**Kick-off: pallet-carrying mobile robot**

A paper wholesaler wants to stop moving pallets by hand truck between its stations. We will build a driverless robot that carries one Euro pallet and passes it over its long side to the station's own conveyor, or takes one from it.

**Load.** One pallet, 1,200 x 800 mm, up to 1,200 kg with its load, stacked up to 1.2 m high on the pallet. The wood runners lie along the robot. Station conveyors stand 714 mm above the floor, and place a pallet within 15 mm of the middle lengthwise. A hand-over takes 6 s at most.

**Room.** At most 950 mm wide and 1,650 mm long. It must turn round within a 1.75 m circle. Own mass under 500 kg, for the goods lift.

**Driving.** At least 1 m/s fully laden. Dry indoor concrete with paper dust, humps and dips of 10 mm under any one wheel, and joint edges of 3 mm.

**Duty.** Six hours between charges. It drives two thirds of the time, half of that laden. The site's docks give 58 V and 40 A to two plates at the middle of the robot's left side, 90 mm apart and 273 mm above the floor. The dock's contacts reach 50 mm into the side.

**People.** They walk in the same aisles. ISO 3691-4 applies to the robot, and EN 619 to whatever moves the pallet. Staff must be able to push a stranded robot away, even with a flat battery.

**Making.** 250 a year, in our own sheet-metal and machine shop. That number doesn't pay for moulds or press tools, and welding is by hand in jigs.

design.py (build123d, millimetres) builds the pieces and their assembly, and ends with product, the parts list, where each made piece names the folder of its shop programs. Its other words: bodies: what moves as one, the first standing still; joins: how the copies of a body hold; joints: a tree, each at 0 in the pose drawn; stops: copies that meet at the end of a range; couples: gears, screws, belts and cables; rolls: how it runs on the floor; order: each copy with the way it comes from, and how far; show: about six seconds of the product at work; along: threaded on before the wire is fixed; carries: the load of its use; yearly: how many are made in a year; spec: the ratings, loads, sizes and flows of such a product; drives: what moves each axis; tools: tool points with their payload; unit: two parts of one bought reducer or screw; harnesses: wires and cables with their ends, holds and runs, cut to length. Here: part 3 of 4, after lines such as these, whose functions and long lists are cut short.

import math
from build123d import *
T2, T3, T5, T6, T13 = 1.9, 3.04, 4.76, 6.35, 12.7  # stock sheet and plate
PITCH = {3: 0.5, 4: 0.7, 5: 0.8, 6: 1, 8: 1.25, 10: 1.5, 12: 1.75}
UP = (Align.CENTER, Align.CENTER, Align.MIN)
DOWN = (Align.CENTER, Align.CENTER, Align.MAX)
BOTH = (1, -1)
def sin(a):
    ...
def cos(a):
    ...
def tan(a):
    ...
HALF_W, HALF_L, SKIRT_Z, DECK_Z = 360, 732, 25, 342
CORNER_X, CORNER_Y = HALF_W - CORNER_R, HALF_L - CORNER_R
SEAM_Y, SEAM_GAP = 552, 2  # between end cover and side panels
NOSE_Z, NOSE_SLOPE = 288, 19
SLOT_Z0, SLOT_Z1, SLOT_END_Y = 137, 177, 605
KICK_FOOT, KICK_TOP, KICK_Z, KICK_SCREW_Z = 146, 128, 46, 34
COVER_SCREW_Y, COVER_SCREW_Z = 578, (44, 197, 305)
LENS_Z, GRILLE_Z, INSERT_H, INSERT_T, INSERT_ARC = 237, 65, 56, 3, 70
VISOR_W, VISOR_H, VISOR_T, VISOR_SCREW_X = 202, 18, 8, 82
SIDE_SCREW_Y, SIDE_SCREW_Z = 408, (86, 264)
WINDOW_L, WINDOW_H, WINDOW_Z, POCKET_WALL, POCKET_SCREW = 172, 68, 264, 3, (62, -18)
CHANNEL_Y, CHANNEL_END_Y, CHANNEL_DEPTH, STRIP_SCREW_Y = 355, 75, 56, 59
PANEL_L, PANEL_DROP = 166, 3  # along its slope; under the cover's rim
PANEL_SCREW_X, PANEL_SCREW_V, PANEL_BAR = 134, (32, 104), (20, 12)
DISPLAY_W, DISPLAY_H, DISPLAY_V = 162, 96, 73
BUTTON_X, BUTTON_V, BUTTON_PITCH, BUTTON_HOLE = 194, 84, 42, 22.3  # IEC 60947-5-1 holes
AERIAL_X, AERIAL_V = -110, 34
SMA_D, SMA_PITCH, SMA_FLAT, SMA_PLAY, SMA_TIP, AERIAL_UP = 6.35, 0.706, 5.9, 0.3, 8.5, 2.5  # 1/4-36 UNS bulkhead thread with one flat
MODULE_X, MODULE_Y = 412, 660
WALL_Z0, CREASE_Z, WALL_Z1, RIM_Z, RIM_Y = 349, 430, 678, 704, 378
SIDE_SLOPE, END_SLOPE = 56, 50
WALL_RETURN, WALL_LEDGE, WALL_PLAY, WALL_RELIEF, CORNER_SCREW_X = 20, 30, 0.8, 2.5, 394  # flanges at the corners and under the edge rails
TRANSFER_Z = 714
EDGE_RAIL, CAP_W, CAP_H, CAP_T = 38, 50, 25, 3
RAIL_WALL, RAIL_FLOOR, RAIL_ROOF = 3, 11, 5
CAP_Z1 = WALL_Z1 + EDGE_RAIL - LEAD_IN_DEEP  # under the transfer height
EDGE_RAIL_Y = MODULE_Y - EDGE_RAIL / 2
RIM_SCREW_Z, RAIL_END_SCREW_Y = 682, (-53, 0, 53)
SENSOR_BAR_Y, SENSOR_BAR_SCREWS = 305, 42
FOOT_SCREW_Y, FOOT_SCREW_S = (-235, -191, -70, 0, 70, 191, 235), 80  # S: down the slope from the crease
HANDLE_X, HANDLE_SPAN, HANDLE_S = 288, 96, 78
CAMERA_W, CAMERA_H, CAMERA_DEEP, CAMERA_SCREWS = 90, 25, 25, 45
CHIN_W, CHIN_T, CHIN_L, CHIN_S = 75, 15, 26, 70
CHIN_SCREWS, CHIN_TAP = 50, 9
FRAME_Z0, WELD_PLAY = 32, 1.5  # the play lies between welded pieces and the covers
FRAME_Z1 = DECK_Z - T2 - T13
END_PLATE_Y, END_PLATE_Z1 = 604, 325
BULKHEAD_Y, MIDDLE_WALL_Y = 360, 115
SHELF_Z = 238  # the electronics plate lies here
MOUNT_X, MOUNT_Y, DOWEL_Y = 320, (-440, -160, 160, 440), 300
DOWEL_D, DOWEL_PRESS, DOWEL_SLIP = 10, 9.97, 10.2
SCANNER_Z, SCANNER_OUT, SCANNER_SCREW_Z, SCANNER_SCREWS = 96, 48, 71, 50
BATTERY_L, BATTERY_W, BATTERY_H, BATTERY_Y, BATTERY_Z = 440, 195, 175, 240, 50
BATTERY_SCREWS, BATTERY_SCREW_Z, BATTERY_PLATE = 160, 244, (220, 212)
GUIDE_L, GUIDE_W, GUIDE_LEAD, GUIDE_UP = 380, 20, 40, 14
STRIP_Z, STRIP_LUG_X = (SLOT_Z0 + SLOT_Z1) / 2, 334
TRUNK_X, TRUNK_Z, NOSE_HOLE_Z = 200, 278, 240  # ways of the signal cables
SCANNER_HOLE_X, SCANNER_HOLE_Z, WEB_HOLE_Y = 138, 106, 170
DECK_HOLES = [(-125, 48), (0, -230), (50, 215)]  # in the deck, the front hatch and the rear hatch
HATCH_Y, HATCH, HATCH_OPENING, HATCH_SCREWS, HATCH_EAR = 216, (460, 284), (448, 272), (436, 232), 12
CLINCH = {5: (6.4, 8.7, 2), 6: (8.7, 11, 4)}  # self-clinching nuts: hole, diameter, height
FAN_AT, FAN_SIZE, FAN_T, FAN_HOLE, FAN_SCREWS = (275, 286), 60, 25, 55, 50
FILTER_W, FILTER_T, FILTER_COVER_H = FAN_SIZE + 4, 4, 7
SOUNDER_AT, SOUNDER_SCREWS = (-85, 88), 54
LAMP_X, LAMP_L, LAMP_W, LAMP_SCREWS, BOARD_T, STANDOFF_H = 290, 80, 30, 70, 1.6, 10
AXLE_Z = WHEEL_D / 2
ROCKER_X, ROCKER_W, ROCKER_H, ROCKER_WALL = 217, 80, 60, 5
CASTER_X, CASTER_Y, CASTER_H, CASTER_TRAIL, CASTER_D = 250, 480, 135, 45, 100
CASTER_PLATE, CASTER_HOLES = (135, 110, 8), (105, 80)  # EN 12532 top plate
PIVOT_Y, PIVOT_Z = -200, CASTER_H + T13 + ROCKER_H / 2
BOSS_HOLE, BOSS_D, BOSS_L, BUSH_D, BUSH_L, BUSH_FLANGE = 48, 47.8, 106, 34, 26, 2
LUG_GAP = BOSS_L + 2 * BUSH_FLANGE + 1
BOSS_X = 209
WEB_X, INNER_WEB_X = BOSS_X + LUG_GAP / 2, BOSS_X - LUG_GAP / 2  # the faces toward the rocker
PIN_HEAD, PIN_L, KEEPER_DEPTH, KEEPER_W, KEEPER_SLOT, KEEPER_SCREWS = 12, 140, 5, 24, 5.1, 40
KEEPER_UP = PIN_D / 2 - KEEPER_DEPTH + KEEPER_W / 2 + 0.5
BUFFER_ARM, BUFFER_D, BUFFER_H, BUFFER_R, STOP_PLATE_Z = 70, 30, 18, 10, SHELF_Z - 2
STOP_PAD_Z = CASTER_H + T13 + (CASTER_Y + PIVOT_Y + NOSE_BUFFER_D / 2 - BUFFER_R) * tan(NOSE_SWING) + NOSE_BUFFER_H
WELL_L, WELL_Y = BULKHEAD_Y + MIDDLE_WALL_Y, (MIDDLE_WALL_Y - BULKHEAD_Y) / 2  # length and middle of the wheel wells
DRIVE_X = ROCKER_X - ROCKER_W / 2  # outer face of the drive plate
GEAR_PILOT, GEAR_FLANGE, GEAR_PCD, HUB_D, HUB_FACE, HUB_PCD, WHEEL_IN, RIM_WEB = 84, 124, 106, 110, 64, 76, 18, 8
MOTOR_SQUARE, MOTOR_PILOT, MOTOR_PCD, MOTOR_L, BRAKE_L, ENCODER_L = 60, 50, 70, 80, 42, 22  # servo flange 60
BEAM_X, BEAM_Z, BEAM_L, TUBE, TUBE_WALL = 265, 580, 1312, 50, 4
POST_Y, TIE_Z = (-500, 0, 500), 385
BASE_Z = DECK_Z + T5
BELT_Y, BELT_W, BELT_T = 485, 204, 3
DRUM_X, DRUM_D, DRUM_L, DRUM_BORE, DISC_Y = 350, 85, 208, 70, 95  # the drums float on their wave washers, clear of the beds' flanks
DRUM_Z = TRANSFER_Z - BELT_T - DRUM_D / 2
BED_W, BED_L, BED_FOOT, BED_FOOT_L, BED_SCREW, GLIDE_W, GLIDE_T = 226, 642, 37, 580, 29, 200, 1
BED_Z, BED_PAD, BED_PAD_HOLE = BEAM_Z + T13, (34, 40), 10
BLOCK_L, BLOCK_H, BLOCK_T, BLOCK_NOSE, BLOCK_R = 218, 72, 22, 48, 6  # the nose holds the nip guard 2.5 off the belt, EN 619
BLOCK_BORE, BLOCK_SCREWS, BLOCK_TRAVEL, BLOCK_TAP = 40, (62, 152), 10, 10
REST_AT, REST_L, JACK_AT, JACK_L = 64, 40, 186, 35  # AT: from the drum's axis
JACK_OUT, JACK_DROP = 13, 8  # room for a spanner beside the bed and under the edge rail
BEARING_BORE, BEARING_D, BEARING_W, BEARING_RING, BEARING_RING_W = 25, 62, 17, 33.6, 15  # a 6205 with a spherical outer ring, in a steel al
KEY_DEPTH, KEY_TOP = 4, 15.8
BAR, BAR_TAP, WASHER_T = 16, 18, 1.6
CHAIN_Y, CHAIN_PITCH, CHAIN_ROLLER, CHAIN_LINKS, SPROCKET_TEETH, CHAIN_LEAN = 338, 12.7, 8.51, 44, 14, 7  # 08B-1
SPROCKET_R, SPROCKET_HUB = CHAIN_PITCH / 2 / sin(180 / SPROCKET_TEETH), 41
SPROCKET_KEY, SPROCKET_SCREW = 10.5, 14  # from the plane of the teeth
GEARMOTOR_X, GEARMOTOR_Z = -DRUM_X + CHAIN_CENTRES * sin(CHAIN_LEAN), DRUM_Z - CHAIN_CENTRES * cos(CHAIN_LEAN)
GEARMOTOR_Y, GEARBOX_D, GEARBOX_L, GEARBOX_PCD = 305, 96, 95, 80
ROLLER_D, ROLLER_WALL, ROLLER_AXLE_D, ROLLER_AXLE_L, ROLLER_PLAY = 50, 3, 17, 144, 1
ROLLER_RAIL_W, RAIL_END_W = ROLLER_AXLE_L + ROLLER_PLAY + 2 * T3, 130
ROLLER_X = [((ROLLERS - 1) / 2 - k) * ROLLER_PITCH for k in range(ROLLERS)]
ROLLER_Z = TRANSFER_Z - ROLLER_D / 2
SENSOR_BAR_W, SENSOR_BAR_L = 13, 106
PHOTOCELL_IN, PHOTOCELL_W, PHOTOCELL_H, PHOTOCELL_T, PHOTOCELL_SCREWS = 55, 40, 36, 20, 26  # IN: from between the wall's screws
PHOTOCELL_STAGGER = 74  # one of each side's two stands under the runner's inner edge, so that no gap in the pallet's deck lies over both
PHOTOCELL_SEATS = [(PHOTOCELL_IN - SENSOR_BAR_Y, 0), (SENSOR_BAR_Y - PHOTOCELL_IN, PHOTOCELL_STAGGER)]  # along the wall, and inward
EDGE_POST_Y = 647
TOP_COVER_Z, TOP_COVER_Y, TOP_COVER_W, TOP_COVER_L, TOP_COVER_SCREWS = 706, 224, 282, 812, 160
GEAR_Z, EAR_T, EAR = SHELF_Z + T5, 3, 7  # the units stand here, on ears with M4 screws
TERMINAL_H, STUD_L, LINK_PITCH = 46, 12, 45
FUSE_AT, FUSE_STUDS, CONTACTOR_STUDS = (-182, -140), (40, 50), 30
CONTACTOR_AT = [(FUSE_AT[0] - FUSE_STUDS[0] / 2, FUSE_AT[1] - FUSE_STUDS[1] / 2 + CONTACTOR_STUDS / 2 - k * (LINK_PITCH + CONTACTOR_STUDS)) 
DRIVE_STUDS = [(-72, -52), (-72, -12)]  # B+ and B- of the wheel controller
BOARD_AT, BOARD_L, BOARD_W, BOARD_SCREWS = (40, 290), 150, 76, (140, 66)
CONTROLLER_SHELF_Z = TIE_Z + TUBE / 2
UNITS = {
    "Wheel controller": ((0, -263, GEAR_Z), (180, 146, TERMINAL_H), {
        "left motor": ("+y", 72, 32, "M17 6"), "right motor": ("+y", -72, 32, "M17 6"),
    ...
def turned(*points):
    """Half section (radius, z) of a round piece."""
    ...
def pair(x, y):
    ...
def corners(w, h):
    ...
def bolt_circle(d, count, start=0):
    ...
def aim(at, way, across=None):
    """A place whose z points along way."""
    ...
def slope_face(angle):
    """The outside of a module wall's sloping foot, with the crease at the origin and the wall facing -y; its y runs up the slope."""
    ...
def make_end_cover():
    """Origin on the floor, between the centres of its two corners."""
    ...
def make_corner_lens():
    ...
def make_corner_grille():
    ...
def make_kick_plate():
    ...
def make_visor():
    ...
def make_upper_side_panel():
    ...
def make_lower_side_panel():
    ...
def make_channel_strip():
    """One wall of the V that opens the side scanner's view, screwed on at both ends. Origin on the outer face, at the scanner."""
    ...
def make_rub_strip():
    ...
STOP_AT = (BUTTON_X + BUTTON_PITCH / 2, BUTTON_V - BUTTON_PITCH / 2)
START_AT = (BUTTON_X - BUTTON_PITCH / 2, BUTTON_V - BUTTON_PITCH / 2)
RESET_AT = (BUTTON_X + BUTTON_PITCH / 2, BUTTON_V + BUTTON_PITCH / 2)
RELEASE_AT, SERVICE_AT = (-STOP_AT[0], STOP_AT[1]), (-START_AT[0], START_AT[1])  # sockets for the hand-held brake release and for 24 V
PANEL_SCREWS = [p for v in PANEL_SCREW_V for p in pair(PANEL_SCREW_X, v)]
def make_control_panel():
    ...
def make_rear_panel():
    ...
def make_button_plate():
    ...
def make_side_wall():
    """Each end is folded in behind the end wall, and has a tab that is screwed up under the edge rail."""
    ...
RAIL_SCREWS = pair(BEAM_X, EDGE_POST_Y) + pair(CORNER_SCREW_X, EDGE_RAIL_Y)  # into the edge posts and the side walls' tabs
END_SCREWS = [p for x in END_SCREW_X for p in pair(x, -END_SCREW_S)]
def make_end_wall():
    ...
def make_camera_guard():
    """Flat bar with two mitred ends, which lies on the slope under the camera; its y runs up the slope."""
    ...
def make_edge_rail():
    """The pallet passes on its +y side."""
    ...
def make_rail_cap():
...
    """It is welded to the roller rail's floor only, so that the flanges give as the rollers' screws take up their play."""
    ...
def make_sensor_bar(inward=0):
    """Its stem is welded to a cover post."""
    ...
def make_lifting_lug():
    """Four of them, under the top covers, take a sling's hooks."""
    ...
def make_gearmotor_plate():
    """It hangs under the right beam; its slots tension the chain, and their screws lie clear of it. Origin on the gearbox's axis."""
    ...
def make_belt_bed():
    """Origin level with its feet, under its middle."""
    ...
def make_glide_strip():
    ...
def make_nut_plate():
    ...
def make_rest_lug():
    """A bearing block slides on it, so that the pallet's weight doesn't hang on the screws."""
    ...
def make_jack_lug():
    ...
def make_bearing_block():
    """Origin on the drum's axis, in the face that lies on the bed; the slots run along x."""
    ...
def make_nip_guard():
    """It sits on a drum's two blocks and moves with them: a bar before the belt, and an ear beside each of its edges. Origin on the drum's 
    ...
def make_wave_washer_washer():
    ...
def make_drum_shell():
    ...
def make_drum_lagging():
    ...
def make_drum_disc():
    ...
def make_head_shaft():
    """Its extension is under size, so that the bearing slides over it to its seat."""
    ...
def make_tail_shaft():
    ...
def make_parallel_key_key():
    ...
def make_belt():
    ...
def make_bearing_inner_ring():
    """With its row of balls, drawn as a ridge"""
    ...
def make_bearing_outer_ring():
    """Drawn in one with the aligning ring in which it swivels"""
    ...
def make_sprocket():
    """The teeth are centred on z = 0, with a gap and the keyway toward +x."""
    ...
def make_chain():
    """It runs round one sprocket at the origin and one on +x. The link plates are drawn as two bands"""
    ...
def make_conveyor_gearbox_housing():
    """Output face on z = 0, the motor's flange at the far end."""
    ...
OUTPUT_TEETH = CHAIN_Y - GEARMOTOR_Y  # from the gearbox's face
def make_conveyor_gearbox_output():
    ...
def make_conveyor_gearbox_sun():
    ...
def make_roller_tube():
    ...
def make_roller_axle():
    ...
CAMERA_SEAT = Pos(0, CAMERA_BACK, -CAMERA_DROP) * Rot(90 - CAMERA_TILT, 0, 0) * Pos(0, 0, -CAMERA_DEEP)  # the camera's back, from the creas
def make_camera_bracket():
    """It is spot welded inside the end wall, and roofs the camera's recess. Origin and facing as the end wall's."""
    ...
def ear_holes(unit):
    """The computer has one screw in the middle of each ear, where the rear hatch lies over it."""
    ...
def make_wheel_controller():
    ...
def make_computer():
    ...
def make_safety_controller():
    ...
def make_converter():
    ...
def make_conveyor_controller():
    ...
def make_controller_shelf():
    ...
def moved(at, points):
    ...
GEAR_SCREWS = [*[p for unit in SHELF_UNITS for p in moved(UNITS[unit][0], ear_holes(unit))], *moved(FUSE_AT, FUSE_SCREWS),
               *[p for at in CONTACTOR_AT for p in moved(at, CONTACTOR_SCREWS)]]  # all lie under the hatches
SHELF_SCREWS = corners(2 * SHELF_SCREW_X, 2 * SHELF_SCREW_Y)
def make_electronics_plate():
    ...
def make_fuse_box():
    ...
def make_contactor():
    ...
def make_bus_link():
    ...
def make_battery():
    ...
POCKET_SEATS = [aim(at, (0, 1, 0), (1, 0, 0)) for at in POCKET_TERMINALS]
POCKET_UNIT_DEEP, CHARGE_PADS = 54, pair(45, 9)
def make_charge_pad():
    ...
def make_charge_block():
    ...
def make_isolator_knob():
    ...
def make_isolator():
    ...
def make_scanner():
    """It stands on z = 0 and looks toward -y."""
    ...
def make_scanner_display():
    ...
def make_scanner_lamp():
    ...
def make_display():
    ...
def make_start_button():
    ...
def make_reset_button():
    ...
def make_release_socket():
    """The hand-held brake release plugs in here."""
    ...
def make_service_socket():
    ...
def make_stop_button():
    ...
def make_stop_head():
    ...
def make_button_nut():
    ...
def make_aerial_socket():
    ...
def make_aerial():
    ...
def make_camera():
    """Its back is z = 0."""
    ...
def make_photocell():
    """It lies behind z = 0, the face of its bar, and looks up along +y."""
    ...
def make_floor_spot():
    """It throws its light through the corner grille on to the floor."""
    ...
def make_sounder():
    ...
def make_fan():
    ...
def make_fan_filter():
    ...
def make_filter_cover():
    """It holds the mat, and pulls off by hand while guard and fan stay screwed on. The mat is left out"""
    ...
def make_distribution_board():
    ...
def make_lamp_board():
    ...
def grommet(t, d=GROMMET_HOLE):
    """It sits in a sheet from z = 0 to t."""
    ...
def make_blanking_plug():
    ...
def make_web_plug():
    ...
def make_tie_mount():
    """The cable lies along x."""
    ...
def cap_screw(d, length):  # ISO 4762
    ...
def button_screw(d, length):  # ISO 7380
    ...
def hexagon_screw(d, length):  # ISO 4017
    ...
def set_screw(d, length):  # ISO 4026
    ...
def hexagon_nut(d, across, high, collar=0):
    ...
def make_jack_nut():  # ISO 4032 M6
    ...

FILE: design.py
def make_visor_nut():  # ISO 10511 M4
    return hexagon_nut(4, 7, 5, collar=1.8)


def clinch_nut(d):
    hole, across, high = CLINCH[d]
    with BuildPart() as nut:
        Cylinder(across / 2, high, align=UP)
        Cylinder(hole / 2, 0.9, align=DOWN)
        Hole(d / 2)
    return nut.part


def make_clinch_nut():
    return clinch_nut(5)


def make_corner_nut():
    return clinch_nut(6)


PANEL_NUT_AF, PANEL_NUT_T = 7.9, 1.8


def make_panel_nut_nut():
    r, lead_in, rise = SMA_D / 2, 0.2 * SMA_PITCH, 0.052 * PANEL_NUT_AF
    with BuildPart() as nut:
        revolve(turned((r + lead_in, 0), (0.58 * PANEL_NUT_AF, 0), (0.58 * PANEL_NUT_AF, PANEL_NUT_T - rise), (0.49 * PANEL_NUT_AF, PANEL_NUT_T),
                       (r + lead_in, PANEL_NUT_T), (r, PANEL_NUT_T - lead_in), (r, lead_in)), Axis.Z)
        with BuildSketch():
            RegularPolygon(PANEL_NUT_AF / 2, 6, major_radius=False)
        extrude(amount=PANEL_NUT_T, mode=Mode.INTERSECT)
    return nut.part


FLANGE_NUT_D, FLANGE_NUT_S, FLANGE_NUT_M, FLANGE_NUT_DC = 6, 10, 6, 14.2  # DIN 6923
FLANGE_NUT_EDGE, FLANGE_NUT_TEETH, FLANGE_NUT_TOOTH = 1.1, 20, 0.25


def make_flange_nut_nut():
    with BuildPart() as gap:  # between two teeth
        for r in (0.3 * FLANGE_NUT_DC, 0.55 * FLANGE_NUT_DC):
            with BuildSketch(Plane.YZ.offset(r)):
                Polygon((0, -0.01), (5.6 * r / FLANGE_NUT_TEETH, -0.01), (0, 2 * FLANGE_NUT_TOOTH * r / FLANGE_NUT_DC), align=None)
        loft()
    with BuildPart() as nut:
        with BuildSketch():
            RegularPolygon(FLANGE_NUT_S / 2, 6, major_radius=False)
        extrude(amount=FLANGE_NUT_M)
        Cone(0.475 * FLANGE_NUT_S + FLANGE_NUT_M * tan(60), 0.475 * FLANGE_NUT_S, FLANGE_NUT_M, align=UP, mode=Mode.INTERSECT)
        Cylinder(FLANGE_NUT_DC / 2, FLANGE_NUT_EDGE, align=UP)
        with Locations((0, 0, FLANGE_NUT_EDGE)):
            Cone(FLANGE_NUT_DC / 2, FLANGE_NUT_S / 2, 0.22 * (FLANGE_NUT_DC - FLANGE_NUT_S), align=UP)
        Hole(FLANGE_NUT_D / 2)
        with PolarLocations(0, FLANGE_NUT_TEETH):
            add(gap.part, mode=Mode.SUBTRACT)
    return nut.part


CAP_UP = 2.1  # a terminal cap ends on its nut's flange


def make_terminal_cap():
    with BuildPart() as cap:
        Cylinder(FLANGE_NUT_DC / 2, 10, align=UP)
        fillet(cap.edges().sort_by(Axis.Z)[-1], 3)
        with BuildSketch():
            RegularPolygon(FLANGE_NUT_S / 2 - 0.02, 6, major_radius=False)
        extrude(amount=FLANGE_NUT_M - CAP_UP, mode=Mode.SUBTRACT)
        Cylinder(3.5, 8.5, align=UP, mode=Mode.SUBTRACT)
    return cap.part


def make_dowel():  # ISO 2338
    with BuildPart() as dowel:
        Cylinder(DOWEL_D / 2, 24, align=UP)
        chamfer(dowel.edges().filter_by(GeomType.CIRCLE), 0.6)
    return dowel.part


HEXAGON_STANDOFF_MALE_M, HEXAGON_STANDOFF_MALE_PITCH, HEXAGON_STANDOFF_MALE_AF = 3, 0.5, 5.5
HEXAGON_STANDOFF_MALE_L, HEXAGON_STANDOFF_MALE_STUD, HEXAGON_STANDOFF_MALE_DEPTH = STANDOFF_H, 6, 6


def make_hexagon_standoff_male_standoff():
    with BuildPart() as standoff:
        Cylinder(0.59 * HEXAGON_STANDOFF_MALE_AF, HEXAGON_STANDOFF_MALE_L, align=UP)
        chamfer(standoff.edges().filter_by(GeomType.CIRCLE), 0.08 * HEXAGON_STANDOFF_MALE_AF)
        with BuildSketch():
            RegularPolygon(HEXAGON_STANDOFF_MALE_AF / 2, 6, major_radius=False, rotation=30)
        extrude(amount=HEXAGON_STANDOFF_MALE_L, mode=Mode.INTERSECT)
        with Locations((0, 0, HEXAGON_STANDOFF_MALE_L)):
            Cylinder(HEXAGON_STANDOFF_MALE_M / 2, HEXAGON_STANDOFF_MALE_DEPTH, align=DOWN, mode=Mode.SUBTRACT)
        Cylinder(HEXAGON_STANDOFF_MALE_M / 2 - 0.65 * HEXAGON_STANDOFF_MALE_PITCH, 1.5 * HEXAGON_STANDOFF_MALE_PITCH, align=DOWN)  # undercut
        with Locations((0, 0, -1.5 * HEXAGON_STANDOFF_MALE_PITCH)):
            Cylinder(HEXAGON_STANDOFF_MALE_M / 2, HEXAGON_STANDOFF_MALE_STUD - 1.5 * HEXAGON_STANDOFF_MALE_PITCH, align=DOWN)  # stud
        chamfer(standoff.edges().group_by(Axis.Z)[0], 0.6 * HEXAGON_STANDOFF_MALE_PITCH)
    return standoff.part


# Places

def across_x(x, y, z, t):
    """A plate of thickness t, square to x, with its middle plane at x."""
    return aim((x - t / 2, y, z), (1, 0, 0), (0, 1, 0))


def across_y(x, y, z, t):
    return aim((x, y + t / 2, z), (0, -1, 0), (1, 0, 0))


def spread(places, points, z=0, flip=False):
    """A pattern at height z of each place; flip turns each over."""
    return [place * Pos(x, y, z) * Rot(180 * flip, 0, 0) for place in places for x, y in points]


def shifted(places, shift):
    return [place * shift for place in places]


def twice(*places):
    """These, and the same turned to the robot's other end or side."""
    return [Rot(0, 0, a) * place for a in (0, 180) for place in places]


CENTRE = [(0, 0)]
COVERS = twice(Pos(0, -CORNER_Y, 0))
PANELS = twice(Pos(0, -HALF_L, NOSE_Z - PANEL_DROP) * Rot(NOSE_SLOPE, 0, 0))
VISORS = twice(Pos(0, -HALF_L, SLOT_Z1 + VISOR_H / 2) * Rot(90, 0, 0))
END_FACES = twice(Pos(0, -END_PLATE_Y, 0) * Rot(90, 0, 0))
WEB_FACES = twice(aim((WEB_X + T6, 0, 0), (1, 0, 0), (0, 1, 0)))
DOOR_FACES = shifted(WEB_FACES, Pos(0, 0, T5))
FLANKS = twice(aim((HALF_W, 0, 0), (1, 0, 0), (0, 1, 0)))
SCANNERS = shifted(END_FACES + WEB_FACES, Pos(0, SCANNER_Z, SCANNER_OUT) * Rot(-90, 0, 0))  # front, rear, left, right
LAMPS = spread(END_FACES, pair(LAMP_X, LENS_Z))
SPOTS = [face * seat for face in END_FACES for seat in SPOT_SEATS]
SOUNDERS = spread(END_FACES, [SOUNDER_AT])
STRIP_LUGS = twice(*[aim((s * STRIP_LUG_X, SEAM_GAP - SEAM_Y, STRIP_Z), (0, 1, 0), (1, 0, 0)) for s in BOTH])
POCKETS = shifted(WEB_FACES, Pos(0, WINDOW_Z))
STOPS = [PANELS[0] * Pos(*STOP_AT, T2), PANELS[1] * Pos(*STOP_AT)]
START, RESET = spread(PANELS[:1], [START_AT, RESET_AT], T2)
RELEASE, SERVICE = spread(PANELS[1:], [RELEASE_AT, SERVICE_AT])
AERIALS = shifted(PANELS, Pos(AERIAL_X, AERIAL_V))
DISPLAY = PANELS[0] * Pos(0, DISPLAY_V)
FAN = WEB_FACES[0] * Pos(FAN_AT)  # behind the left upper side panel; it blows inward
HATCHES = twice(Pos(0, -HATCH_Y, DECK_Z))
BATTERY = Pos(-WEB_X - T6, BATTERY_Y, BATTERY_Z)
BOARD = Pos(*BOARD_AT, GEAR_Z)
TOP_STUDS = [*moved(FUSE_AT, corners(*FUSE_STUDS)), *moved(UNITS["Wheel controller"][0], DRIVE_STUDS), *[(x, y + s * CONTACTOR_STUDS / 2) for x, y in CONTACTOR_AT for s in BOTH]]

PIVOTS = [aim((s * BOSS_X, PIVOT_Y, PIVOT_Z), (s, 0, 0), (0, s, 0)) for s in BOTH]
PINS = shifted(PIVOTS, Pos(0, 0, LUG_GAP / 2 + T6))
STOP_PADS = spread([Pos()], pair(WEB_X + T6 + TUBE / 2, -CASTER_Y), STOP_PAD_Z)
CROSS_LUG_Y = [CASTER_Y - s * (CASTER_PLATE[1] + T6) / 2 for s in BOTH]
CASTERS = [Pos(s * CASTER_X, y, 0) for y in (-CASTER_Y, CASTER_Y) for s in BOTH]
CASTER_AXLES = [caster * Pos(0, CASTER_TRAIL, CASTER_D / 2) * Rot(0, 90 * s, 0) for caster in CASTERS for s in BOTH]
AXLES = twice(aim((DRIVE_X, 0, AXLE_Z), (1, 0, 0), (0, 1, 0)))

SIDE_WALLS = twice(Pos(MODULE_X, 0, CREASE_Z) * Rot(0, 0, 90))
END_WALLS = twice(Pos(0, -MODULE_Y, CREASE_Z))
END_SLOPES = shifted(END_WALLS, slope_face(END_SLOPE).location)
HANDLES = spread(END_SLOPES, pair(HANDLE_X, -HANDLE_S))
CAMERAS, CHINS = shifted(END_WALLS, CAMERA_SEAT), shifted(END_SLOPES, Pos(0, -CHIN_S))
RIMS = twice(aim((MODULE_X, 0, RIM_SCREW_Z), (1, 0, 0), (0, 1, 0)))
SENSOR_BARS = twice(*[Pos(MODULE_X - T2, 0, RIM_SCREW_Z) * Rot(a, 0, 0) * Pos(0, SENSOR_BAR_Y) for a in (180, 0)])
PHOTOCELLS = [rim * Pos(along, 0, -T2 - SENSOR_BAR_W - inward) for rim in RIMS for along, inward in PHOTOCELL_SEATS]
PHOTOCELL_CORNERS = [(1, -1), (1, 1), (-1, 1), (-1, -1)]
TIE_MOUNTS = [*[Pos(-80, y, CONTROLLER_SHELF_Z) for y in POST_Y[::2]], *[aim((a * BEAM_X, b * 90, BEAM_Z - TUBE), (0, 0, -1), (1, 0, 0)) for a, b in PHOTOCELL_CORNERS],
              Pos(-140, 0, CONTROLLER_SHELF_Z) * Rot(0, 0, 90)]

KEY_WAY = Vector(-sin(CHAIN_LEAN), 0, cos(CHAIN_LEAN))
DRUMS = [aim((x, -s * BELT_Y, DRUM_Z), (0, s, 0), KEY_WAY) for x in (-DRUM_X, DRUM_X) for s in BOTH]  # two head drums, two tail drums
BLOCKS = [aim(drum.position + (0, k * BED_W / 2, 0), (0, k, 0), (-drum.position.X, 0, 0)) for drum in DRUMS for k in BOTH]
GUARDS = [Pos(drum.position) * Rot(0, 0, 180 * (drum.position.X > 0)) for drum in DRUMS]
NUT_PLATES = shifted(BLOCKS, Pos(sum(BLOCK_SCREWS) / 2, 0, -T5) * Rot(180, 0, 0))
RESTS = [Pos(0, 0, -(BLOCK_H + BAR) / 2) * block * Pos(REST_AT, 0) for block in BLOCKS]
JACK_LUGS = [Pos(0, 0, -JACK_DROP) * block * Pos(JACK_AT, 0) for block in BLOCKS]
JACKS = shifted(JACK_LUGS, Pos(-JACK_AT, 0, JACK_OUT) * Rot(0, 90, 0))  # z runs from the drum along the jack screw
BED_FEET = [Pos(x, s * BELT_Y, BEAM_Z) * Rot(0, 0, a) * Pos(0, BED_W / 2 + BED_SCREW) for x in (BEAM_X, -BEAM_X) for s in BOTH for a in (0, 180)]
GEARBOXES = [aim((GEARMOTOR_X, -s * GEARMOTOR_Y, GEARMOTOR_Z), (0, -s, 0), (0, 0, -s)) for s in BOTH]
OUTPUTS = [aim(gearbox.position, (0, -s, 0), -KEY_WAY) for gearbox, s in zip(GEARBOXES, BOTH)]
SPROCKETS = shifted(DRUMS[:2], Pos(0, 0, BELT_Y - CHAIN_Y)) + shifted(OUTPUTS, Pos(0, 0, OUTPUT_TEETH))
KEYS = shifted(SPROCKETS, Pos(0, 0, SPROCKET_KEY))
SET_SCREWS = shifted(SPROCKETS, Pos(0, BEARING_BORE / 2 + 8, SPROCKET_SCREW) * Rot(-90, 0, 0))
MOTORS = shifted(AXLES, Pos(0, 0, -T13)) + shifted(GEARBOXES, Pos(0, 0, -GEARBOX_L))

# Screws: standard, thread, length, places. Those without a lock nut go in with medium thread locker.
SCREWS = {
    "Caster screw": ("ISO4762", 10, 20, spread(CASTERS, corners(*CASTER_HOLES), RACE_Z, flip=True)),
    "Gearbox screw": ("ISO4762", 8, 25, spread(AXLES, bolt_circle(GEAR_PCD, 6), -T13, flip=True)),
    "Wheel screw": ("ISO4762", 8, 20, spread(AXLES, bolt_circle(HUB_PCD, 6), HUB_FACE + RIM_WEB)),
    "Motor screw": ("ISO4762", 5, 16, spread(MOTORS, bolt_circle(MOTOR_PCD, 4, 45), -7, flip=True)),
    "Keeper screw": ("ISO4762", 6, 12, spread(PINS, pair(KEEPER_SCREWS / 2, KEEPER_UP), T5)),
    "Battery screw": ("ISO4762", 6, 10, spread(WEB_FACES[1:], moved((-BATTERY_Y, BATTERY_SCREW_Z), pair(BATTERY_SCREWS / 2, 0)), EAR_T)),
    "Scanner screw": ("ISO4762", 5, 10, spread(SCANNERS, pair(SCANNER_SCREWS / 2, 0), -T3, flip=True)),
    "Bracket screw": ("ISO4762", 6, 10, spread(END_FACES + DOOR_FACES, pair(SCANNER_SCREWS / 2, SCANNER_SCREW_Z), T3)),
    "Door screw": ("ISO4762", 6, 10, spread(DOOR_FACES, DOOR_SCREWS)),

    "Belly screw": ("ISO7380", 5, 8, spread([Pos()], BELLY_SCREWS, FRAME_Z0, flip=True)),
    "Warner screw": ("ISO4762", 4, 8, spread(END_FACES, WARNER_SCREWS, EAR_T)),
    "Pocket screw": ("ISO4762", 6, 16, spread(POCKETS, pair(*POCKET_SCREW), 10)),
    "Fan screw": ("ISO7380", 4, 35, spread([FAN], corners(FAN_SCREWS, FAN_SCREWS), FAN_T + FILTER_T)),
    "Plate screw": ("ISO4762", 5, 10, spread([Pos()], SHELF_SCREWS, GEAR_Z)),
    "Unit screw": ("ISO4762", 4, 8, spread([Pos()], GEAR_SCREWS, GEAR_Z + EAR_T)),
    "Controller screw": ("ISO4762", 4, 8, spread([Pos(UNITS["Conveyor controller"][0])], ear_holes("Conveyor controller"), EAR_T)),
    "Board screw": ("ISO4762", 3, 6, spread([BOARD], corners(*BOARD_SCREWS), STANDOFF_H + BOARD_T) + spread(LAMPS, pair(LAMP_SCREWS / 2, 0), STANDOFF_H + BOARD_T)),
    "Panel screw": ("ISO7380", 4, 10, spread(PANELS, PANEL_SCREWS)),
    "Visor screw": ("ISO7380", 4, 18, spread(VISORS, pair(VISOR_SCREW_X, 0), VISOR_T)),
    "Cover screw": ("ISO7380", 5, 10, spread(FLANKS, [p for z in COVER_SCREW_Z for p in pair(COVER_SCREW_Y, z)])),
    "Kick screw": ("ISO7380", 4, 6, spread(END_FACES, [(0, KICK_SCREW_Z)], HALF_L - T3 - END_PLATE_Y)),
    "Strip screw": ("ISO7380", 5, 8, spread(DOOR_FACES, pair(STRIP_SCREW_Y, STRIP_Z), T2) + spread(STRIP_LUGS, CENTRE, T2)),
    "Side screw": ("ISO7380", 6, 8, spread(FLANKS, [p for z in SIDE_SCREW_Z for p in pair(SIDE_SCREW_Y, z)])),
    "Hatch screw": ("ISO7380", 5, 6, spread(HATCHES, corners(*HATCH_SCREWS), T2)),
    "Mount screw": ("ISO4762", 12, 20, spread([Pos()], [p for y in MOUNT_Y for p in pair(MOUNT_X, y)], BASE_Z)),
    "Gearmotor screw": ("ISO4762", 8, 25, spread(GEARBOXES, bolt_circle(GEARBOX_PCD, 4), T13 + WASHER_T)),
    "Handle screw": ("ISO4762", 5, 8, spread(HANDLES, pair(HANDLE_SPAN / 2, 0), -T2, flip=True)),
    "Camera screw": ("ISO4762", 3, 6, spread(CAMERAS, pair(CAMERA_SCREWS / 2, 0), -T2, flip=True)),
    "Chin screw": ("ISO4762", 4, 8, spread(CHINS, pair(CHIN_SCREWS / 2, 0), -T2, flip=True)),
    "End wall screw": ("ISO7380", 4, 6, spread(END_SLOPES, END_SCREWS)),
    "Block screw": ("ISO4017", 8, 40, spread(BLOCKS, [(x, 0) for x in BLOCK_SCREWS], BLOCK_T + WASHER_T)),  # a spanner reaches them from above
    "Guard screw": ("ISO7380", 4, 10, spread(shifted(GUARDS, aim((-BLOCK_NOSE - T3, 0, 0), (-1, 0, 0), (0, 1, 0))), pair((BED_W + BLOCK_T) / 2, 0))),
    "Jack screw": ("ISO4026", 6, JACK_L, shifted(JACKS, Pos(0, 0, BLOCK_L - BLOCK_NOSE + JACK_L))),
    "Bed screw": ("ISO4762", 8, 16, spread(BED_FEET, CENTRE, T13 + T5)),
    "Roller screw": ("ISO7380", 8, 16, [aim((x, s * ROLLER_RAIL_W / 2, ROLLER_Z), (0, s, 0)) for x in ROLLER_X for s in BOTH]),
    "Photocell screw": ("ISO7380", 5, 10, spread(spread(RIMS, pair(SENSOR_BAR_Y, 0)), pair(SENSOR_BAR_SCREWS / 2, 0))),
    "Sensor screw": ("ISO4762", 4, 30, spread(PHOTOCELLS, pair(PHOTOCELL_SCREWS / 2, 0), -PHOTOCELL_T, flip=True)),
    "Wall screw": ("ISO7380", 4, 6, spread(RIMS, [(y, 0) for y in RAIL_END_SCREW_Y]) + spread(shifted(SIDE_WALLS, slope_face(SIDE_SLOPE).location), [(y, -FOOT_SCREW_S) for y in FOOT_SCREW_Y])),
    "Rail screw": ("ISO4762", 6, 25, spread(twice(Pos()), RAIL_SCREWS, WALL_Z1 + RAIL_FLOOR)),
    "Top cover screw": ("ISO7380", 5, 10, spread(twice(Pos(0, -TOP_COVER_Y)), corners(2 * BEAM_X, TOP_COVER_SCREWS), TOP_COVER_Z + T2)),
}
WASHERS = shifted(SCREWS["Block screw"][3] + SCREWS["Gearmotor screw"][3], Pos(0, 0, -WASHER_T))
STANDOFFS = shifted(SCREWS["Board screw"][3], Pos(0, 0, -STANDOFF_H - BOARD_T))
TERMINAL_NUTS = spread([Pos()], TOP_STUDS, GEAR_Z + TERMINAL_H + T2) + [pocket * seat * Pos(0, 0, T2) for pocket in POCKETS for seat in POCKET_SEATS]
BUTTON_NUTS = spread(PANELS[:1], [STOP_AT, START_AT, RESET_AT], -T3) + spread(PANELS[1:], [STOP_AT, RELEASE_AT, SERVICE_AT], -T3)
BUSHES = [pivot * Rot(a, 0, 0) * Pos(0, 0, BOSS_L / 2) for pivot in PIVOTS for a in (0, 180)]
SPARE_HOLES = [[end * Pos(-SCANNER_HOLE_X, SCANNER_HOLE_Z, -T6), web * Pos(-WEB_HOLE_Y, TRUNK_Z, -T6)] for end, web in zip(END_FACES, WEB_FACES)]
WALL_GROMMETS = [*spread(END_FACES, [(SCANNER_HOLE_X, SCANNER_HOLE_Z)], -T6), *spread(WEB_FACES, [(WEB_HOLE_Y, TRUNK_Z)], -T6),
                 *[across_y(TRUNK_X, -s * y, z, T6) for s in BOTH for y, z in [(END_PLATE_Y - T6 / 2, NOSE_HOLE_Z), (BULKHEAD_Y + T6 / 2, TRUNK_Z)]],
                 *[across_y(TRUNK_X, y, TRUNK_Z, T6) for y in CROSS_LUG_Y], *SPARE_HOLES[1]]


def copies(piece, places):
    return [place * piece for place in places]


def screws(name):
    standard, d, length, places = SCREWS[name]
    return copies({"ISO4762": cap_screw, "ISO7380": button_screw, "ISO4017": hexagon_screw, "ISO4026": set_screw}[standard](d, length), places)


def in_corners(z):
    return twice(*[Pos(s * CORNER_X, -CORNER_Y, z) * Rot(0, 90 - 90 * s, 0) for s in BOTH])


if __name__ == "__main__":
    assembly = Compound(children=[
        *copies(make_side_web(), [across_x(s * (WEB_X + T6 / 2), 0, 0, T6) for s in BOTH]),  # Side web
        *copies(make_inner_web(), [across_x(s * (INNER_WEB_X - T6 / 2), 0, 0, T6) for s in BOTH]),  # Inner web
        Pos(0, -BULKHEAD_Y, 0) * make_bulkhead(),  # Bulkhead-1
        Pos(0, BULKHEAD_Y, 0) * Rot(0, 0, 180) * make_rear_bulkhead(),  # Rear bulkhead-1
        *copies(make_end_plate(), twice(Pos(0, -END_PLATE_Y, 0))),  # End plate
        across_y(0, MIDDLE_WALL_Y + T6 / 2, (FRAME_Z0 + SHELF_Z) / 2, T6) * make_middle_wall(),  # Middle wall-1
        *copies(make_cross_lug(), [across_y(0, y, 0, T6) for y in CROSS_LUG_Y]),  # Cross lug
        *copies(make_top_rail(), twice(Pos(TOP_RAIL_X, 0, FRAME_Z1))),  # Top rail
        Pos(0, BAY_Y, BATTERY_Z - T3) * make_battery_tray(),  # Battery tray-1
        *copies(make_battery_guide(), [Pos(BATTERY_END_X - BATTERY_L / 2, BAY_Y, BATTERY_Z + GUIDE_UP) * place for place in twice(Pos(0, -BAY_W / 2))]),  # Battery guide
        Pos(BATTERY_END_X + 1, BAY_Y, BATTERY_Z) * make_battery_stop(),  # Battery stop-1
        *copies(make_stop_plate(), spread([Pos()], pair(BOSS_X, WELL_Y), STOP_PLATE_Z - T6)),  # Stop plate
        *copies(make_stop_post(), shifted(STOP_PADS, Pos(0, 0, (FRAME_Z1 - STOP_PAD_Z + T6) / 2) * Rot(0, 90, 0))),  # Stop post
        *copies(make_stop_pad(), STOP_PADS),  # Stop pad
        *copies(make_strip_lug(), STRIP_LUGS),  # Strip lug
        *copies(make_shelf_tab(), spread([Pos()], SHELF_SCREWS, SHELF_Z - T6) + spread([Pos()], BELLY_SCREWS, FRAME_Z0 + T2)),  # Shelf tab
        *copies(make_slot_plate(), twice(*[Pos(0, -CORNER_Y, z) for z in (SLOT_Z0 - T3, SLOT_Z1)])),  # Slot plate
        *copies(make_skirt_stay(), twice(Pos(0, T3 + T2 - HALF_L, KICK_SCREW_Z))),  # Skirt stay
        *copies(make_panel_bar(), spread(PANELS, pair(PANEL_SCREW_X, 0), -T3)),  # Panel bar
        *copies(make_side_pocket(), POCKETS),  # Side pocket

        *copies(make_side_rocker_tube(), [Pos(s * ROCKER_X, PIVOT_Y, PIVOT_Z) * Rot(0, 0, 90) for s in BOTH]),  # Side rocker tube
        *copies(make_pivot_boss(), PIVOTS),  # Pivot boss
        *copies(make_caster_pad(), shifted(CASTERS, Pos(0, 0, CASTER_H))),  # Caster pad
        *copies(make_drive_plate(), [across_x(s * (DRIVE_X - T13 / 2), 0, AXLE_Z, T13) for s in BOTH]),  # Drive plate
        *copies(make_pivot_bush(), BUSHES),  # Pivot bush
        *copies(make_pivot_pin(), PINS),  # Pivot pin
        *copies(make_keeper(), shifted(PINS, Pos(0, KEEPER_UP))),  # Keeper
        *screws("Keeper screw"),  # Keeper screw
        *copies(make_buffer(), spread([Pos()], pair(BOSS_X, PIVOT_Y + BUFFER_ARM), STOP_PLATE_Z - T6, flip=True)),  # Buffer
        *copies(make_nose_buffer(), spread(STOP_PADS, CENTRE, flip=True)),  # Nose buffer
        *copies(make_caster_plate(), CASTERS),  # Caster plate
        *copies(make_caster_fork(), CASTERS),  # Caster fork
        *copies(make_caster_wheels(), CASTER_AXLES),  # Caster wheels
        *screws("Caster screw"),  # Caster screw

        *copies(make_wheel_gearbox_housing(), AXLES),  # Wheel gearbox housing
        *copies(make_wheel_gearbox_hub(), AXLES),  # Wheel gearbox hub
        *copies(make_wheel_gearbox_sun(), MOTORS[:2]),  # Wheel gearbox sun
        *copies(make_hub_bearing(), [axle * Pos(0, 0, z) for axle in AXLES for z in HUB_BEARING_Z]),  # Hub bearing
        *copies(make_hub_seal(), shifted(AXLES, Pos(0, 0, 15))),  # Hub seal
        *screws("Gearbox screw"),  # Gearbox screw
        *copies(make_wheel_rim(), AXLES),  # Wheel rim
        *copies(make_tyre(), AXLES),  # Tyre
        *screws("Wheel screw"),  # Wheel screw
        *copies(make_motor_stator(), MOTORS),  # Motor stator
        *copies(make_motor_rotor(), MOTORS),  # Motor rotor
        *copies(make_motor_brake(), MOTORS),  # Motor brake
        *copies(make_motor_encoder(), MOTORS),  # Motor encoder
        *screws("Motor screw"),  # Motor screw
        *copies(make_wheel_door(), WEB_FACES),  # Wheel door
        *screws("Door screw"),  # Door screw
        Pos(0, WELL_Y, FRAME_Z0) * make_belly_plate(),  # Belly plate-1
        *screws("Belly screw"),  # Belly screw

        BATTERY * make_battery(),  # Battery-1
        *screws("Battery screw"),  # Battery screw
        Pos(0, 0, SHELF_Z) * make_electronics_plate(),  # Electronics plate-1
        *screws("Plate screw"),  # Plate screw
        Pos(UNITS["Wheel controller"][0]) * make_wheel_controller(),  # Wheel controller-1
        Pos(UNITS["Computer"][0]) * make_computer(),  # Computer-1
        Pos(UNITS["Safety controller"][0]) * make_safety_controller(),  # Safety controller-1
        Pos(UNITS["Converter"][0]) * make_converter(),  # Converter-1
        Pos(*FUSE_AT, GEAR_Z) * make_fuse_box(),  # Fuse box-1
        *copies(make_contactor(), spread([Pos()], CONTACTOR_AT, GEAR_Z)),  # Contactor
        *screws("Unit screw"),  # Unit screw
        *copies(make_bus_link(), spread([Pos(0, (CONTACTOR_STUDS + LINK_PITCH) / 2)], CONTACTOR_AT, GEAR_Z + TERMINAL_H)),  # Bus link
        *copies(make_flange_nut_nut(), TERMINAL_NUTS),  # Terminal nut
        *copies(make_terminal_cap(), spread(TERMINAL_NUTS, CENTRE, CAP_UP)),  # Terminal cap
        BOARD * Pos(0, 0, STANDOFF_H) * make_distribution_board(),  # Distribution board-1
        *copies(make_lamp_board(), shifted(LAMPS, Pos(0, 0, STANDOFF_H))),  # Lamp board
        *copies(make_hexagon_standoff_male_standoff(), STANDOFFS),  # Standoff
        *screws("Board screw"),  # Board screw
        FAN * make_fan(),  # Fan-1
        FAN * Pos(0, 0, FAN_T) * make_fan_filter(),  # Fan filter-1
        FAN * Pos(0, 0, FAN_T) * make_filter_cover(),  # Filter cover-1
        WEB_FACES[1] * Pos(-FAN_AT[0], FAN_AT[1], -T6) * make_web_plug(),  # Web plug-1
        *screws("Fan screw"),  # Fan screw
        *copies(make_floor_spot(), SPOTS),  # Floor spot
        *copies(make_sounder(), SOUNDERS),  # Sounder
        *screws("Warner screw"),  # Warner screw
        POCKETS[0] * make_charge_block(),  # Charge block-1
        *copies(make_charge_pad(), spread(POCKETS[:1], CHARGE_PADS, POCKET_UNIT_DEEP)),  # Charge pad
        POCKETS[1] * make_isolator(),  # Isolator-1
        POCKETS[1] * Pos(0, 0, POCKET_UNIT_DEEP) * make_isolator_knob(),  # Isolator knob-1
        *screws("Pocket screw"),  # Pocket screw
        *copies(make_scanner_bracket(), SCANNERS[:2] + shifted(SCANNERS[2:], Pos(0, -T5))),  # Scanner bracket
        *copies(make_scanner(), SCANNERS),  # Scanner
        *copies(make_scanner_display(), SCANNERS),  # Scanner display
        *copies(make_scanner_lamp(), SCANNERS),  # Scanner lamp
        *screws("Scanner screw"),  # Scanner screw
        *screws("Bracket screw"),  # Bracket screw
        *copies(grommet(T6), WALL_GROMMETS),  # Wall grommet
        *copies(make_blanking_plug(), SPARE_HOLES[0]),  # Blanking plug

        PANELS[0] * make_control_panel(),  # Control panel-1
        PANELS[1] * make_rear_panel(),  # Rear panel-1
        *screws("Panel screw"),  # Panel screw
        DISPLAY * make_display(),  # Display-1
        PANELS[0] * Pos(BUTTON_X, BUTTON_V) * make_button_plate(),  # Button plate-1
        START * make_start_button(),  # Start button-1
        RESET * make_reset_button(),  # Reset button-1
        RELEASE * make_release_socket(),  # Release socket-1
        SERVICE * make_service_socket(),  # Service socket-1
        *copies(make_stop_button(), STOPS),  # Stop button
        *copies(make_stop_head(), STOPS),  # Stop head
        *copies(make_button_nut(), BUTTON_NUTS),  # Button nut
        *copies(make_aerial_socket(), AERIALS),  # Aerial socket
        *copies(make_panel_nut_nut(), AERIALS),  # Aerial nut
        *copies(make_aerial(), AERIALS),  # Aerial

        *copies(make_end_cover(), COVERS),  # End cover
        *copies(make_corner_lens(), in_corners(LENS_Z)),  # Corner lens
        *copies(make_corner_grille(), in_corners(GRILLE_Z)),  # Corner grille
        *copies(make_kick_plate(), shifted(END_FACES, Pos(0, SKIRT_Z, HALF_L - T3 - T2 - END_PLATE_Y))),  # Kick plate
        *copies(make_visor(), VISORS),  # Visor
        *screws("Visor screw"),  # Visor screw
        *copies(make_visor_nut(), spread(VISORS, pair(VISOR_SCREW_X, 0), -T3, flip=True)),  # Visor nut
        *screws("Cover screw"),  # Cover screw
        *screws("Kick screw"),  # Kick screw
        *copies(make_channel_strip(), twice(*[Pos(HALF_W, 0, (SLOT_Z0 + SLOT_Z1) / 2) * Rot(a, 0, 0) for a in (0, 180)])),  # Channel strip
        *screws("Strip screw"),  # Strip screw
        *copies(make_upper_side_panel(), twice(Pos(HALF_W, 0, SLOT_Z1))),  # Upper side panel
        *copies(make_lower_side_panel(), twice(Pos(HALF_W, 0, SLOT_Z0) * Rot(180, 0, 0))),  # Lower side panel
        *copies(make_rub_strip(), shifted(FLANKS, Pos(0, DECK_Z - 1) * Rot(0, 0, 180)) + shifted(FLANKS, Pos(0, SKIRT_Z + 4))),  # Rub strip
        *screws("Side screw"),  # Side screw
        Pos(0, 0, DECK_Z - T2) * make_deck(),  # Deck-1
        *copies(make_clinch_nut(), spread(HATCHES, corners(*HATCH_SCREWS), -T2, flip=True)),  # Clinch nut
        HATCHES[0] * make_front_hatch(),  # Front hatch-1
        HATCHES[1] * make_rear_hatch(),  # Rear hatch-1
        *screws("Hatch screw"),  # Hatch screw
        *copies(grommet(T2), [Pos(*DECK_HOLES[0], DECK_Z - T2), *spread([Pos()], DECK_HOLES[1:], DECK_Z)]),  # Deck grommet
        *copies(make_dowel(), twice(Pos(MOUNT_X, DOWEL_Y, FRAME_Z1))),  # Dowel

        *copies(make_base_rail(), SIDE_WALLS),  # Base rail
        *screws("Mount screw"),  # Mount screw
        *copies(make_post(), [Pos(s * BEAM_X, y, (BASE_Z + BEAM_Z - TUBE) / 2) * Rot(0, 90, 0) for s in BOTH for y in POST_Y]),  # Post
        *copies(make_cross_tie(), [Pos(0, y, TIE_Z) for y in POST_Y]),  # Cross tie
        *copies(make_beam(), twice(Pos(BEAM_X, 0, BEAM_Z - TUBE / 2) * Rot(0, 0, 90))),  # Beam
        *copies(make_bed_pad(), shifted(BED_FEET, Pos(0, -BED_PAD_HOLE))),  # Bed pad
        *copies(make_edge_post(), twice(*[Pos(BEAM_X, s * EDGE_POST_Y, WALL_Z1 - T2) for s in BOTH])),  # Edge post
        *copies(make_cover_post(), twice(*[Pos(BEAM_X, s * TOP_COVER_Y + k * TOP_COVER_SCREWS / 2, TOP_COVER_Z) for s in BOTH for k in BOTH])),  # Cover post
        Pos(0, 0, BEAM_Z) * make_roller_rail(),  # Roller rail-1
        *copies(make_rail_end(), twice(across_x(RAIL_END_X + T5 / 2, 0, BEAM_Z + ROLLER_RAIL_H / 2, T5))),  # Rail end
        *copies(make_sensor_bar(), SENSOR_BARS[::2]),  # Sensor bar
        *copies(make_sensor_bar(PHOTOCELL_STAGGER), SENSOR_BARS[1::2]),  # Inner sensor bar
        *copies(make_lifting_lug(), twice(*[across_x(BEAM_X, s * TOP_COVER_Y, BEAM_Z, T6) for s in BOTH])),  # Lifting lug
        *copies(make_gearmotor_plate(), [across_y(GEARMOTOR_X, -s * (GEARMOTOR_Y + T13 / 2), GEARMOTOR_Z, T13) for s in BOTH]),  # Gearmotor plate
        Pos(UNITS["Conveyor controller"][0]) * Pos(0, 0, -T5) * make_controller_shelf(),  # Controller shelf-1
        Pos(UNITS["Conveyor controller"][0]) * make_conveyor_controller(),  # Conveyor controller-1
        *screws("Controller screw"),  # Controller screw
        *copies(make_tie_mount(), TIE_MOUNTS),  # Tie mount

        *copies(make_conveyor_gearbox_housing(), GEARBOXES),  # Conveyor gearbox housing
        *copies(make_conveyor_gearbox_output(), OUTPUTS),  # Conveyor gearbox output
        *copies(make_conveyor_gearbox_sun(), MOTORS[2:]),  # Conveyor gearbox sun
        *screws("Gearmotor screw"),  # Gearmotor screw
        *copies(make_sprocket(), SPROCKETS),  # Sprocket
        *copies(make_chain(), shifted(SPROCKETS[:2], Rot(0, 0, 180))),  # Chain
        *copies(make_belt_bed(), twice(Pos(0, -BELT_Y, BED_Z))),  # Belt bed
        *screws("Bed screw"),  # Bed screw
        *copies(make_glide_strip(), twice(Pos(0, -BELT_Y, TRANSFER_Z - BELT_T - GLIDE_T))),  # Glide strip
        *copies(make_nut_plate(), NUT_PLATES),  # Nut plate
        *copies(make_rest_lug(), RESTS),  # Rest lug
        *copies(make_jack_lug(), JACK_LUGS),  # Jack lug
        *screws("Jack screw"),  # Jack screw
        *copies(make_jack_nut(), spread(JACKS, CENTRE, JACK_AT + BAR / 2)),  # Jack nut
        *copies(make_bearing_block(), BLOCKS),  # Bearing block
        *copies(make_wave_washer_washer(), spread(BLOCKS, CENTRE, BEARING_W)),  # Wave washer
        *copies(ring(16, 8.4, WASHER_T), WASHERS),  # Washer
        *screws("Block screw"),  # Block screw
        *copies(make_bearing_outer_ring(), BLOCKS),  # Bearing outer ring
        *copies(make_bearing_inner_ring(), BLOCKS),  # Bearing inner ring
        *copies(make_head_shaft(), DRUMS[:2]),  # Head shaft
        *copies(make_tail_shaft(), DRUMS[2:]),  # Tail shaft
        *copies(make_drum_shell(), DRUMS),  # Drum shell
        *copies(make_drum_lagging(), DRUMS),  # Drum lagging
        *copies(make_drum_disc(), [drum * Pos(0, 0, s * DISC_Y) for drum in DRUMS for s in BOTH]),  # Drum disc
        *copies(make_belt(), twice(Pos(0, -BELT_Y, DRUM_Z))),  # Belt
        *copies(make_nip_guard(), GUARDS),  # Nip guard
        *screws("Guard screw"),  # Guard screw
        *copies(make_parallel_key_key(), shifted(KEYS, aim((BEARING_BORE / 2 - KEY_DEPTH, 0, 0), (1, 0, 0), (0, 0, 1)))),  # Key
        *copies(set_screw(6, 8), SET_SCREWS),  # Set screw
        *copies(make_roller_tube(), [aim((x, 0, ROLLER_Z), (0, 1, 0)) for x in ROLLER_X]),  # Roller tube
        *copies(make_roller_axle(), [aim((x, 0, ROLLER_Z), (0, 1, 0)) for x in ROLLER_X]),  # Roller axle
        *screws("Roller screw"),  # Roller screw

        *copies(make_end_wall(), END_WALLS),  # End wall
        *screws("End wall screw"),  # End wall screw
        *copies(make_handle(), HANDLES),  # Handle
        *screws("Handle screw"),  # Handle screw
        *copies(make_camera_bracket(), END_WALLS),  # Camera bracket
        *copies(make_camera(), CAMERAS),  # Camera
        *screws("Camera screw"),  # Camera screw
        *copies(make_camera_guard(), CHINS),  # Camera guard
        *screws("Chin screw"),  # Chin screw

        *copies(make_side_wall(), SIDE_WALLS),  # Side wall
        *screws("Wall screw"),  # Wall screw
        *copies(make_corner_nut(), spread(SIDE_WALLS, pair(EDGE_RAIL_Y, MODULE_X - CORNER_SCREW_X), WALL_Z1 - 2 * T2 - CREASE_Z, flip=True)),  # Corner nut
        *copies(make_photocell(), PHOTOCELLS),  # Photocell
        *screws("Sensor screw"),  # Sensor screw
        *screws("Photocell screw"),  # Photocell screw
        *copies(make_edge_rail(), twice(Pos(0, -EDGE_RAIL_Y, WALL_Z1 + EDGE_RAIL / 2))),  # Edge rail
        *copies(make_rail_cap(), twice(*[across_x(s * (MODULE_X - CAP_T / 2), -MODULE_Y, CAP_Z1, CAP_T) for s in BOTH])),  # Rail cap
        *screws("Rail screw"),  # Rail screw
        *copies(make_top_cover(), twice(Pos(0, -TOP_COVER_Y, TOP_COVER_Z))),  # Top cover
        *screws("Top cover screw"),  # Top cover screw
        Pos(0, 0, TRANSFER_Z) * make_pallet(),  # Pallet-1
    ])


def named(piece, *numbers):
    return [f"{piece}-{n}" for n in numbers]


def first(piece, count):
    return named(piece, *range(1, count + 1))


def share(piece, n, each):
    """The copies that belong to the nth of several like sub-assemblies."""
    return named(piece, *range((n - 1) * each + 1, n * each + 1))


def spot(place, *point):
    return list((place * Pos(*point)).position) if point else list(place.position)


def way(place, x=0, y=0, z=1):
    return [round(v, 6) for v in (place * Pos(x, y, z)).position - place.position]


# Pieces

MAGENTA, CHARCOAL, BLACK = "#c01c6e paint", "#2c2e31 paint", "#141516 paint"
S235, S355, DC01, ALUMINIUM = "mild steel S235", "structural steel S355", "steel DC01", "aluminium 5052-H32"


def made(material, finish, *names):
    return {name: {"folder": name.lower().replace(" ", "_"), "material": material, "finish": finish} for name in names}


def bought(name, material, finish, grams, threads=()):
    return {"bought": name, "material": material, "finish": finish, "grams": grams, **({"threads": list(threads)} if threads else {})}


def threads(d, points, z0, z1, male=False, pitch=None):
    return [{"male": male, "d": d, "pitch": pitch or PITCH[d], "from": [x, y, z0], "to": [x, y, z1]} for x, y in points]


CASTER = "twin-wheel swivel castor, top plate 135 x 110, 100 mm crowned polyurethane, sealed ball bearings, 600 kg"
WHEEL_GEARBOX = "planetary wheel gearbox 28:1 with hub bearings and seal, 122 N m peak, 800 kg wheel load"
CONVEYOR_GEARBOX = "planetary gearbox 50:1, size 90, 120 N m, 190 N m peak, 4 kN radial, keyed shaft 25"
MOTOR = "brushless servo motor 48 V 400 W 3000 rpm 1.27 N m, with 3.2 N m spring-applied brake and SIL 2 sine-cosine encoder"
SCANNER = "safety laser scanner 275 degrees, 3 m protective field, contour fields, 32 cases by safe Ethernet, 24 V 4 W"
BEARING = "sealed ball bearing in a steel aligning ring 25 x 62 x 17, self-aligning to 2 degrees, 7.8 kN static"
FILTER = "filter guard for a 60 mm fan, with a snap-on cover and a washable mat"
CHARGE = "charging contact plate, 2 poles, 60 V 60 A"
ISOLATOR = "battery isolator switch 60 V 100 A"
STOP = "emergency stop button 22 mm, 32 mm head, twist release, 2 NC"
ROLLER = "heavy-duty conveyor roller 50 x 3 x 138, 6203 bearings, axle 17 tapped M8, 500 kg"
BARREL = threads(22, CENTRE, -0.5, -16, male=True, pitch=1.5)
POCKET_STUDS = [{"male": True, "d": 6, "pitch": PITCH[6], "from": spot(seat), "to": spot(seat, 0, 0, STUD_L)} for seat in POCKET_SEATS]

PIECES = {
    **made(S355, BLACK, "Side web", "Inner web", "Middle wall", "Cross lug", "Top rail", "Stop plate", "Stop pad", "Shelf tab", "Side rocker tube",
           "Pivot boss", "Caster pad", "Drive plate", "Gearmotor plate", "Bed pad", "Sensor bar", "Lifting lug"),
    **made(S235, BLACK, "Bulkhead", "Rear bulkhead", "End plate", "Battery tray", "Slot plate", "Skirt stay", "Panel bar", "Side pocket", "Scanner bracket", "Base rail", "Post",
           "Cross tie", "Beam", "Edge post", "Cover post", "Roller rail", "Rail end", "Controller shelf", "Battery guide", "Battery stop", "Stop post", "Strip lug",
           "Wheel door", "Nip guard"),
    **made(S235, "zinc steel", "Keeper", "Belt bed", "Rest lug", "Jack lug", "Drum shell"),
    **made(S355, "zinc steel", "Nut plate", "Drum disc", "Head shaft", "Tail shaft"),
    **made("steel C45", "blackened steel", "Pivot pin"),
    **made("aluminium 6061-T6", "aluminium", "Wheel rim", "Camera guard"),
    **made(ALUMINIUM, "aluminium", "Electronics plate", "Belly plate"),
    **made("aluminium 6061-T6", "black anodised aluminium", "Bearing block"),
    **made("aluminium 6063-T6", "aluminium", "Edge rail"),
    **made("copper", "copper", "Bus link"),
    **made("FR4", "green", "Distribution board", "Lamp board"),
    **made(ALUMINIUM, MAGENTA, "End cover", "Kick plate", "Button plate"),
    **made(ALUMINIUM, BLACK, "Control panel", "Rear panel", "Deck", "Front hatch", "Rear hatch"),
    **made(DC01, MAGENTA, "Channel strip"),
    **made(DC01, CHARCOAL, "Upper side panel", "Lower side panel", "Side wall", "End wall", "Camera bracket", "Top cover"),
    **made("acrylic", "#8d8790 plastic", "Corner lens"),
    **made("ABS", "black plastic", "Corner grille"),
    **made("ABS", "#c01c6e plastic", "Rub strip"),
    **made("ABS", "dark grey plastic", "Rail cap"),
    **made("acetal (POM)", "#303236 plastic", "Visor"),
    **made(S355, BLACK, "Inner sensor bar"),
    **{name: {"bought": f"{standard} M{d}x{length}"} for name, (standard, d, length, _) in SCREWS.items()},
    "Set screw": {"bought": "ISO4026 M6x8"},
    "Washer": {"bought": "ISO7089 M8"},
    "Jack nut": {"bought": "ISO4032 M6"},
    "Visor nut": {"bought": "ISO10511 M4"},
    "Clinch nut": {"bought": "CLINCH M5"},
    "Corner nut": {"bought": "CLINCH M6"},
    "Dowel": {"bought": "ISO2338 10x24"},
    "Bearing outer ring": bought(BEARING, "bearing steel", "bright steel", 190),
    "Bearing inner ring": bought(BEARING, "bearing steel", "bright steel", 55),
    "Wave washer": {**bought("wave spring washer for bearing 6206, 61.6 x 52.3 x 0.7, 120 N", "spring steel", "bright steel", 4.6), "flexible": True},
    "Key": bought("parallel key DIN6885 A 8 x 7 x 32, steel C45", "steel C45", "bright steel", 13.3),
    "Terminal nut": bought("serrated flange nut M6, class 8, zinc plated, DIN 6923", "steel, class 8", "zinc steel", 3.8, threads(6, CENTRE, 0, FLANGE_NUT_M)),
    "Terminal cap": bought("push-on insulating cap for an M6 nut", "LDPE", "black plastic", 1),
    "Standoff": bought("male-female hexagon standoff M3 x 10 + 6, 5.5 across flats, brass", "brass", "brass", 2.23, threads(3, CENTRE, -0.75, -6, male=True) + threads(3, CENTRE, STANDOFF_H, 4)),
    "Pivot bush": bought("flanged composite bush 30 x 34 x 26, flange 42", "mild steel strip with sintered bronze and PTFE lining", "tin-plated steel", 46),
    "Buffer": bought("rubber stop buffer 30 x 18, stud M6 x 6", "rubber", "black rubber", 25, threads(6, CENTRE, 0, -6, male=True)),
    "Nose buffer": bought("polyurethane stop buffer 50 x 20, 80 Shore A, stud M10 x 10", "polyurethane rubber", "black rubber", 85, threads(10, CENTRE, 0, -10, male=True)),
    "Caster plate": bought(CASTER, "steel", "zinc steel", 1400),
    "Caster fork": bought(CASTER, "steel", "zinc steel", 1340),
    "Caster wheels": bought(CASTER, "polyurethane", "#b5651d plastic", 830),
    "Wheel gearbox housing": bought(WHEEL_GEARBOX, "steel", "blackened steel", 2900, threads(8, bolt_circle(GEAR_PCD, 6), 0, 14) + threads(5, bolt_circle(MOTOR_PCD, 4, 45), -T13, 12 - T13)),
    "Wheel gearbox hub": bought(WHEEL_GEARBOX, "steel", "steel", 1450, threads(8, bolt_circle(HUB_PCD, 6), HUB_FACE, HUB_FACE - 13)),
    "Wheel gearbox sun": bought(WHEEL_GEARBOX, "steel", "bright steel", 140),
    "Hub bearing": bought(WHEEL_GEARBOX, "bearing steel", "bright steel", 150),
    "Hub seal": bought(WHEEL_GEARBOX, "rubber NBR", "black rubber", 30),
    "Tyre": bought("tyre 200 x 60 x 160, cast polyurethane 92 Shore A, 800 kg", "polyurethane", "#b5651d plastic", 820),
    "Motor stator": bought(MOTOR, "aluminium", "black paint", 950),
    "Motor rotor": bought(MOTOR, "steel", "bright steel", 400),
    "Motor brake": bought(MOTOR, "steel", "zinc steel", 720),
    "Motor encoder": bought(MOTOR, "aluminium", "dark grey paint", 90),
    "Conveyor gearbox housing": bought(CONVEYOR_GEARBOX, "steel", "blackened steel", 2500, threads(8, bolt_circle(GEARBOX_PCD, 4), 0, -14) + threads(5, bolt_circle(MOTOR_PCD, 4, 45), -GEARBOX_L, 12 - GEARBOX_L)),
    "Conveyor gearbox output": bought(CONVEYOR_GEARBOX, "steel", "bright steel", 700),
    "Conveyor gearbox sun": bought(CONVEYOR_GEARBOX, "steel", "bright steel", 130),
    "Sprocket": bought("sprocket 08B-1, 14 teeth, bore 25, keyway 8", "steel C45", "steel", 240,
                       [{"male": False, "d": 6, "pitch": 1, "from": [0, SPROCKET_HUB / 2, SPROCKET_SCREW], "to": [0, BEARING_BORE / 2, SPROCKET_SCREW]}]),
    "Chain": bought("roller chain 08B-1, simplex, 44 pitches", "steel", "grey steel", 390),
    "Belt": bought("conveyor belt 204 x 3, 18 N/mm, rubber on a low-friction polyester carcass, laced ends", "rubber", "black rubber", 1215),
    "Glide strip": bought("self-adhesive UHMW-PE glide tape 200 x 1, off the roll", "UHMW-PE", "black plastic", 120),
    "Drum lagging": bought("rubber lagging strip 50 x 3, NBR 65 Shore A, for cold bonding, off the roll", "rubber NBR", "black rubber", 200),
    "Roller tube": bought(ROLLER, "steel", "zinc steel", 640),
    "Roller axle": bought(ROLLER, "steel", "bright steel", 250, [t for s in BOTH for t in threads(8, CENTRE, s * ROLLER_AXLE_L / 2, s * (ROLLER_AXLE_L / 2 - 15))]),
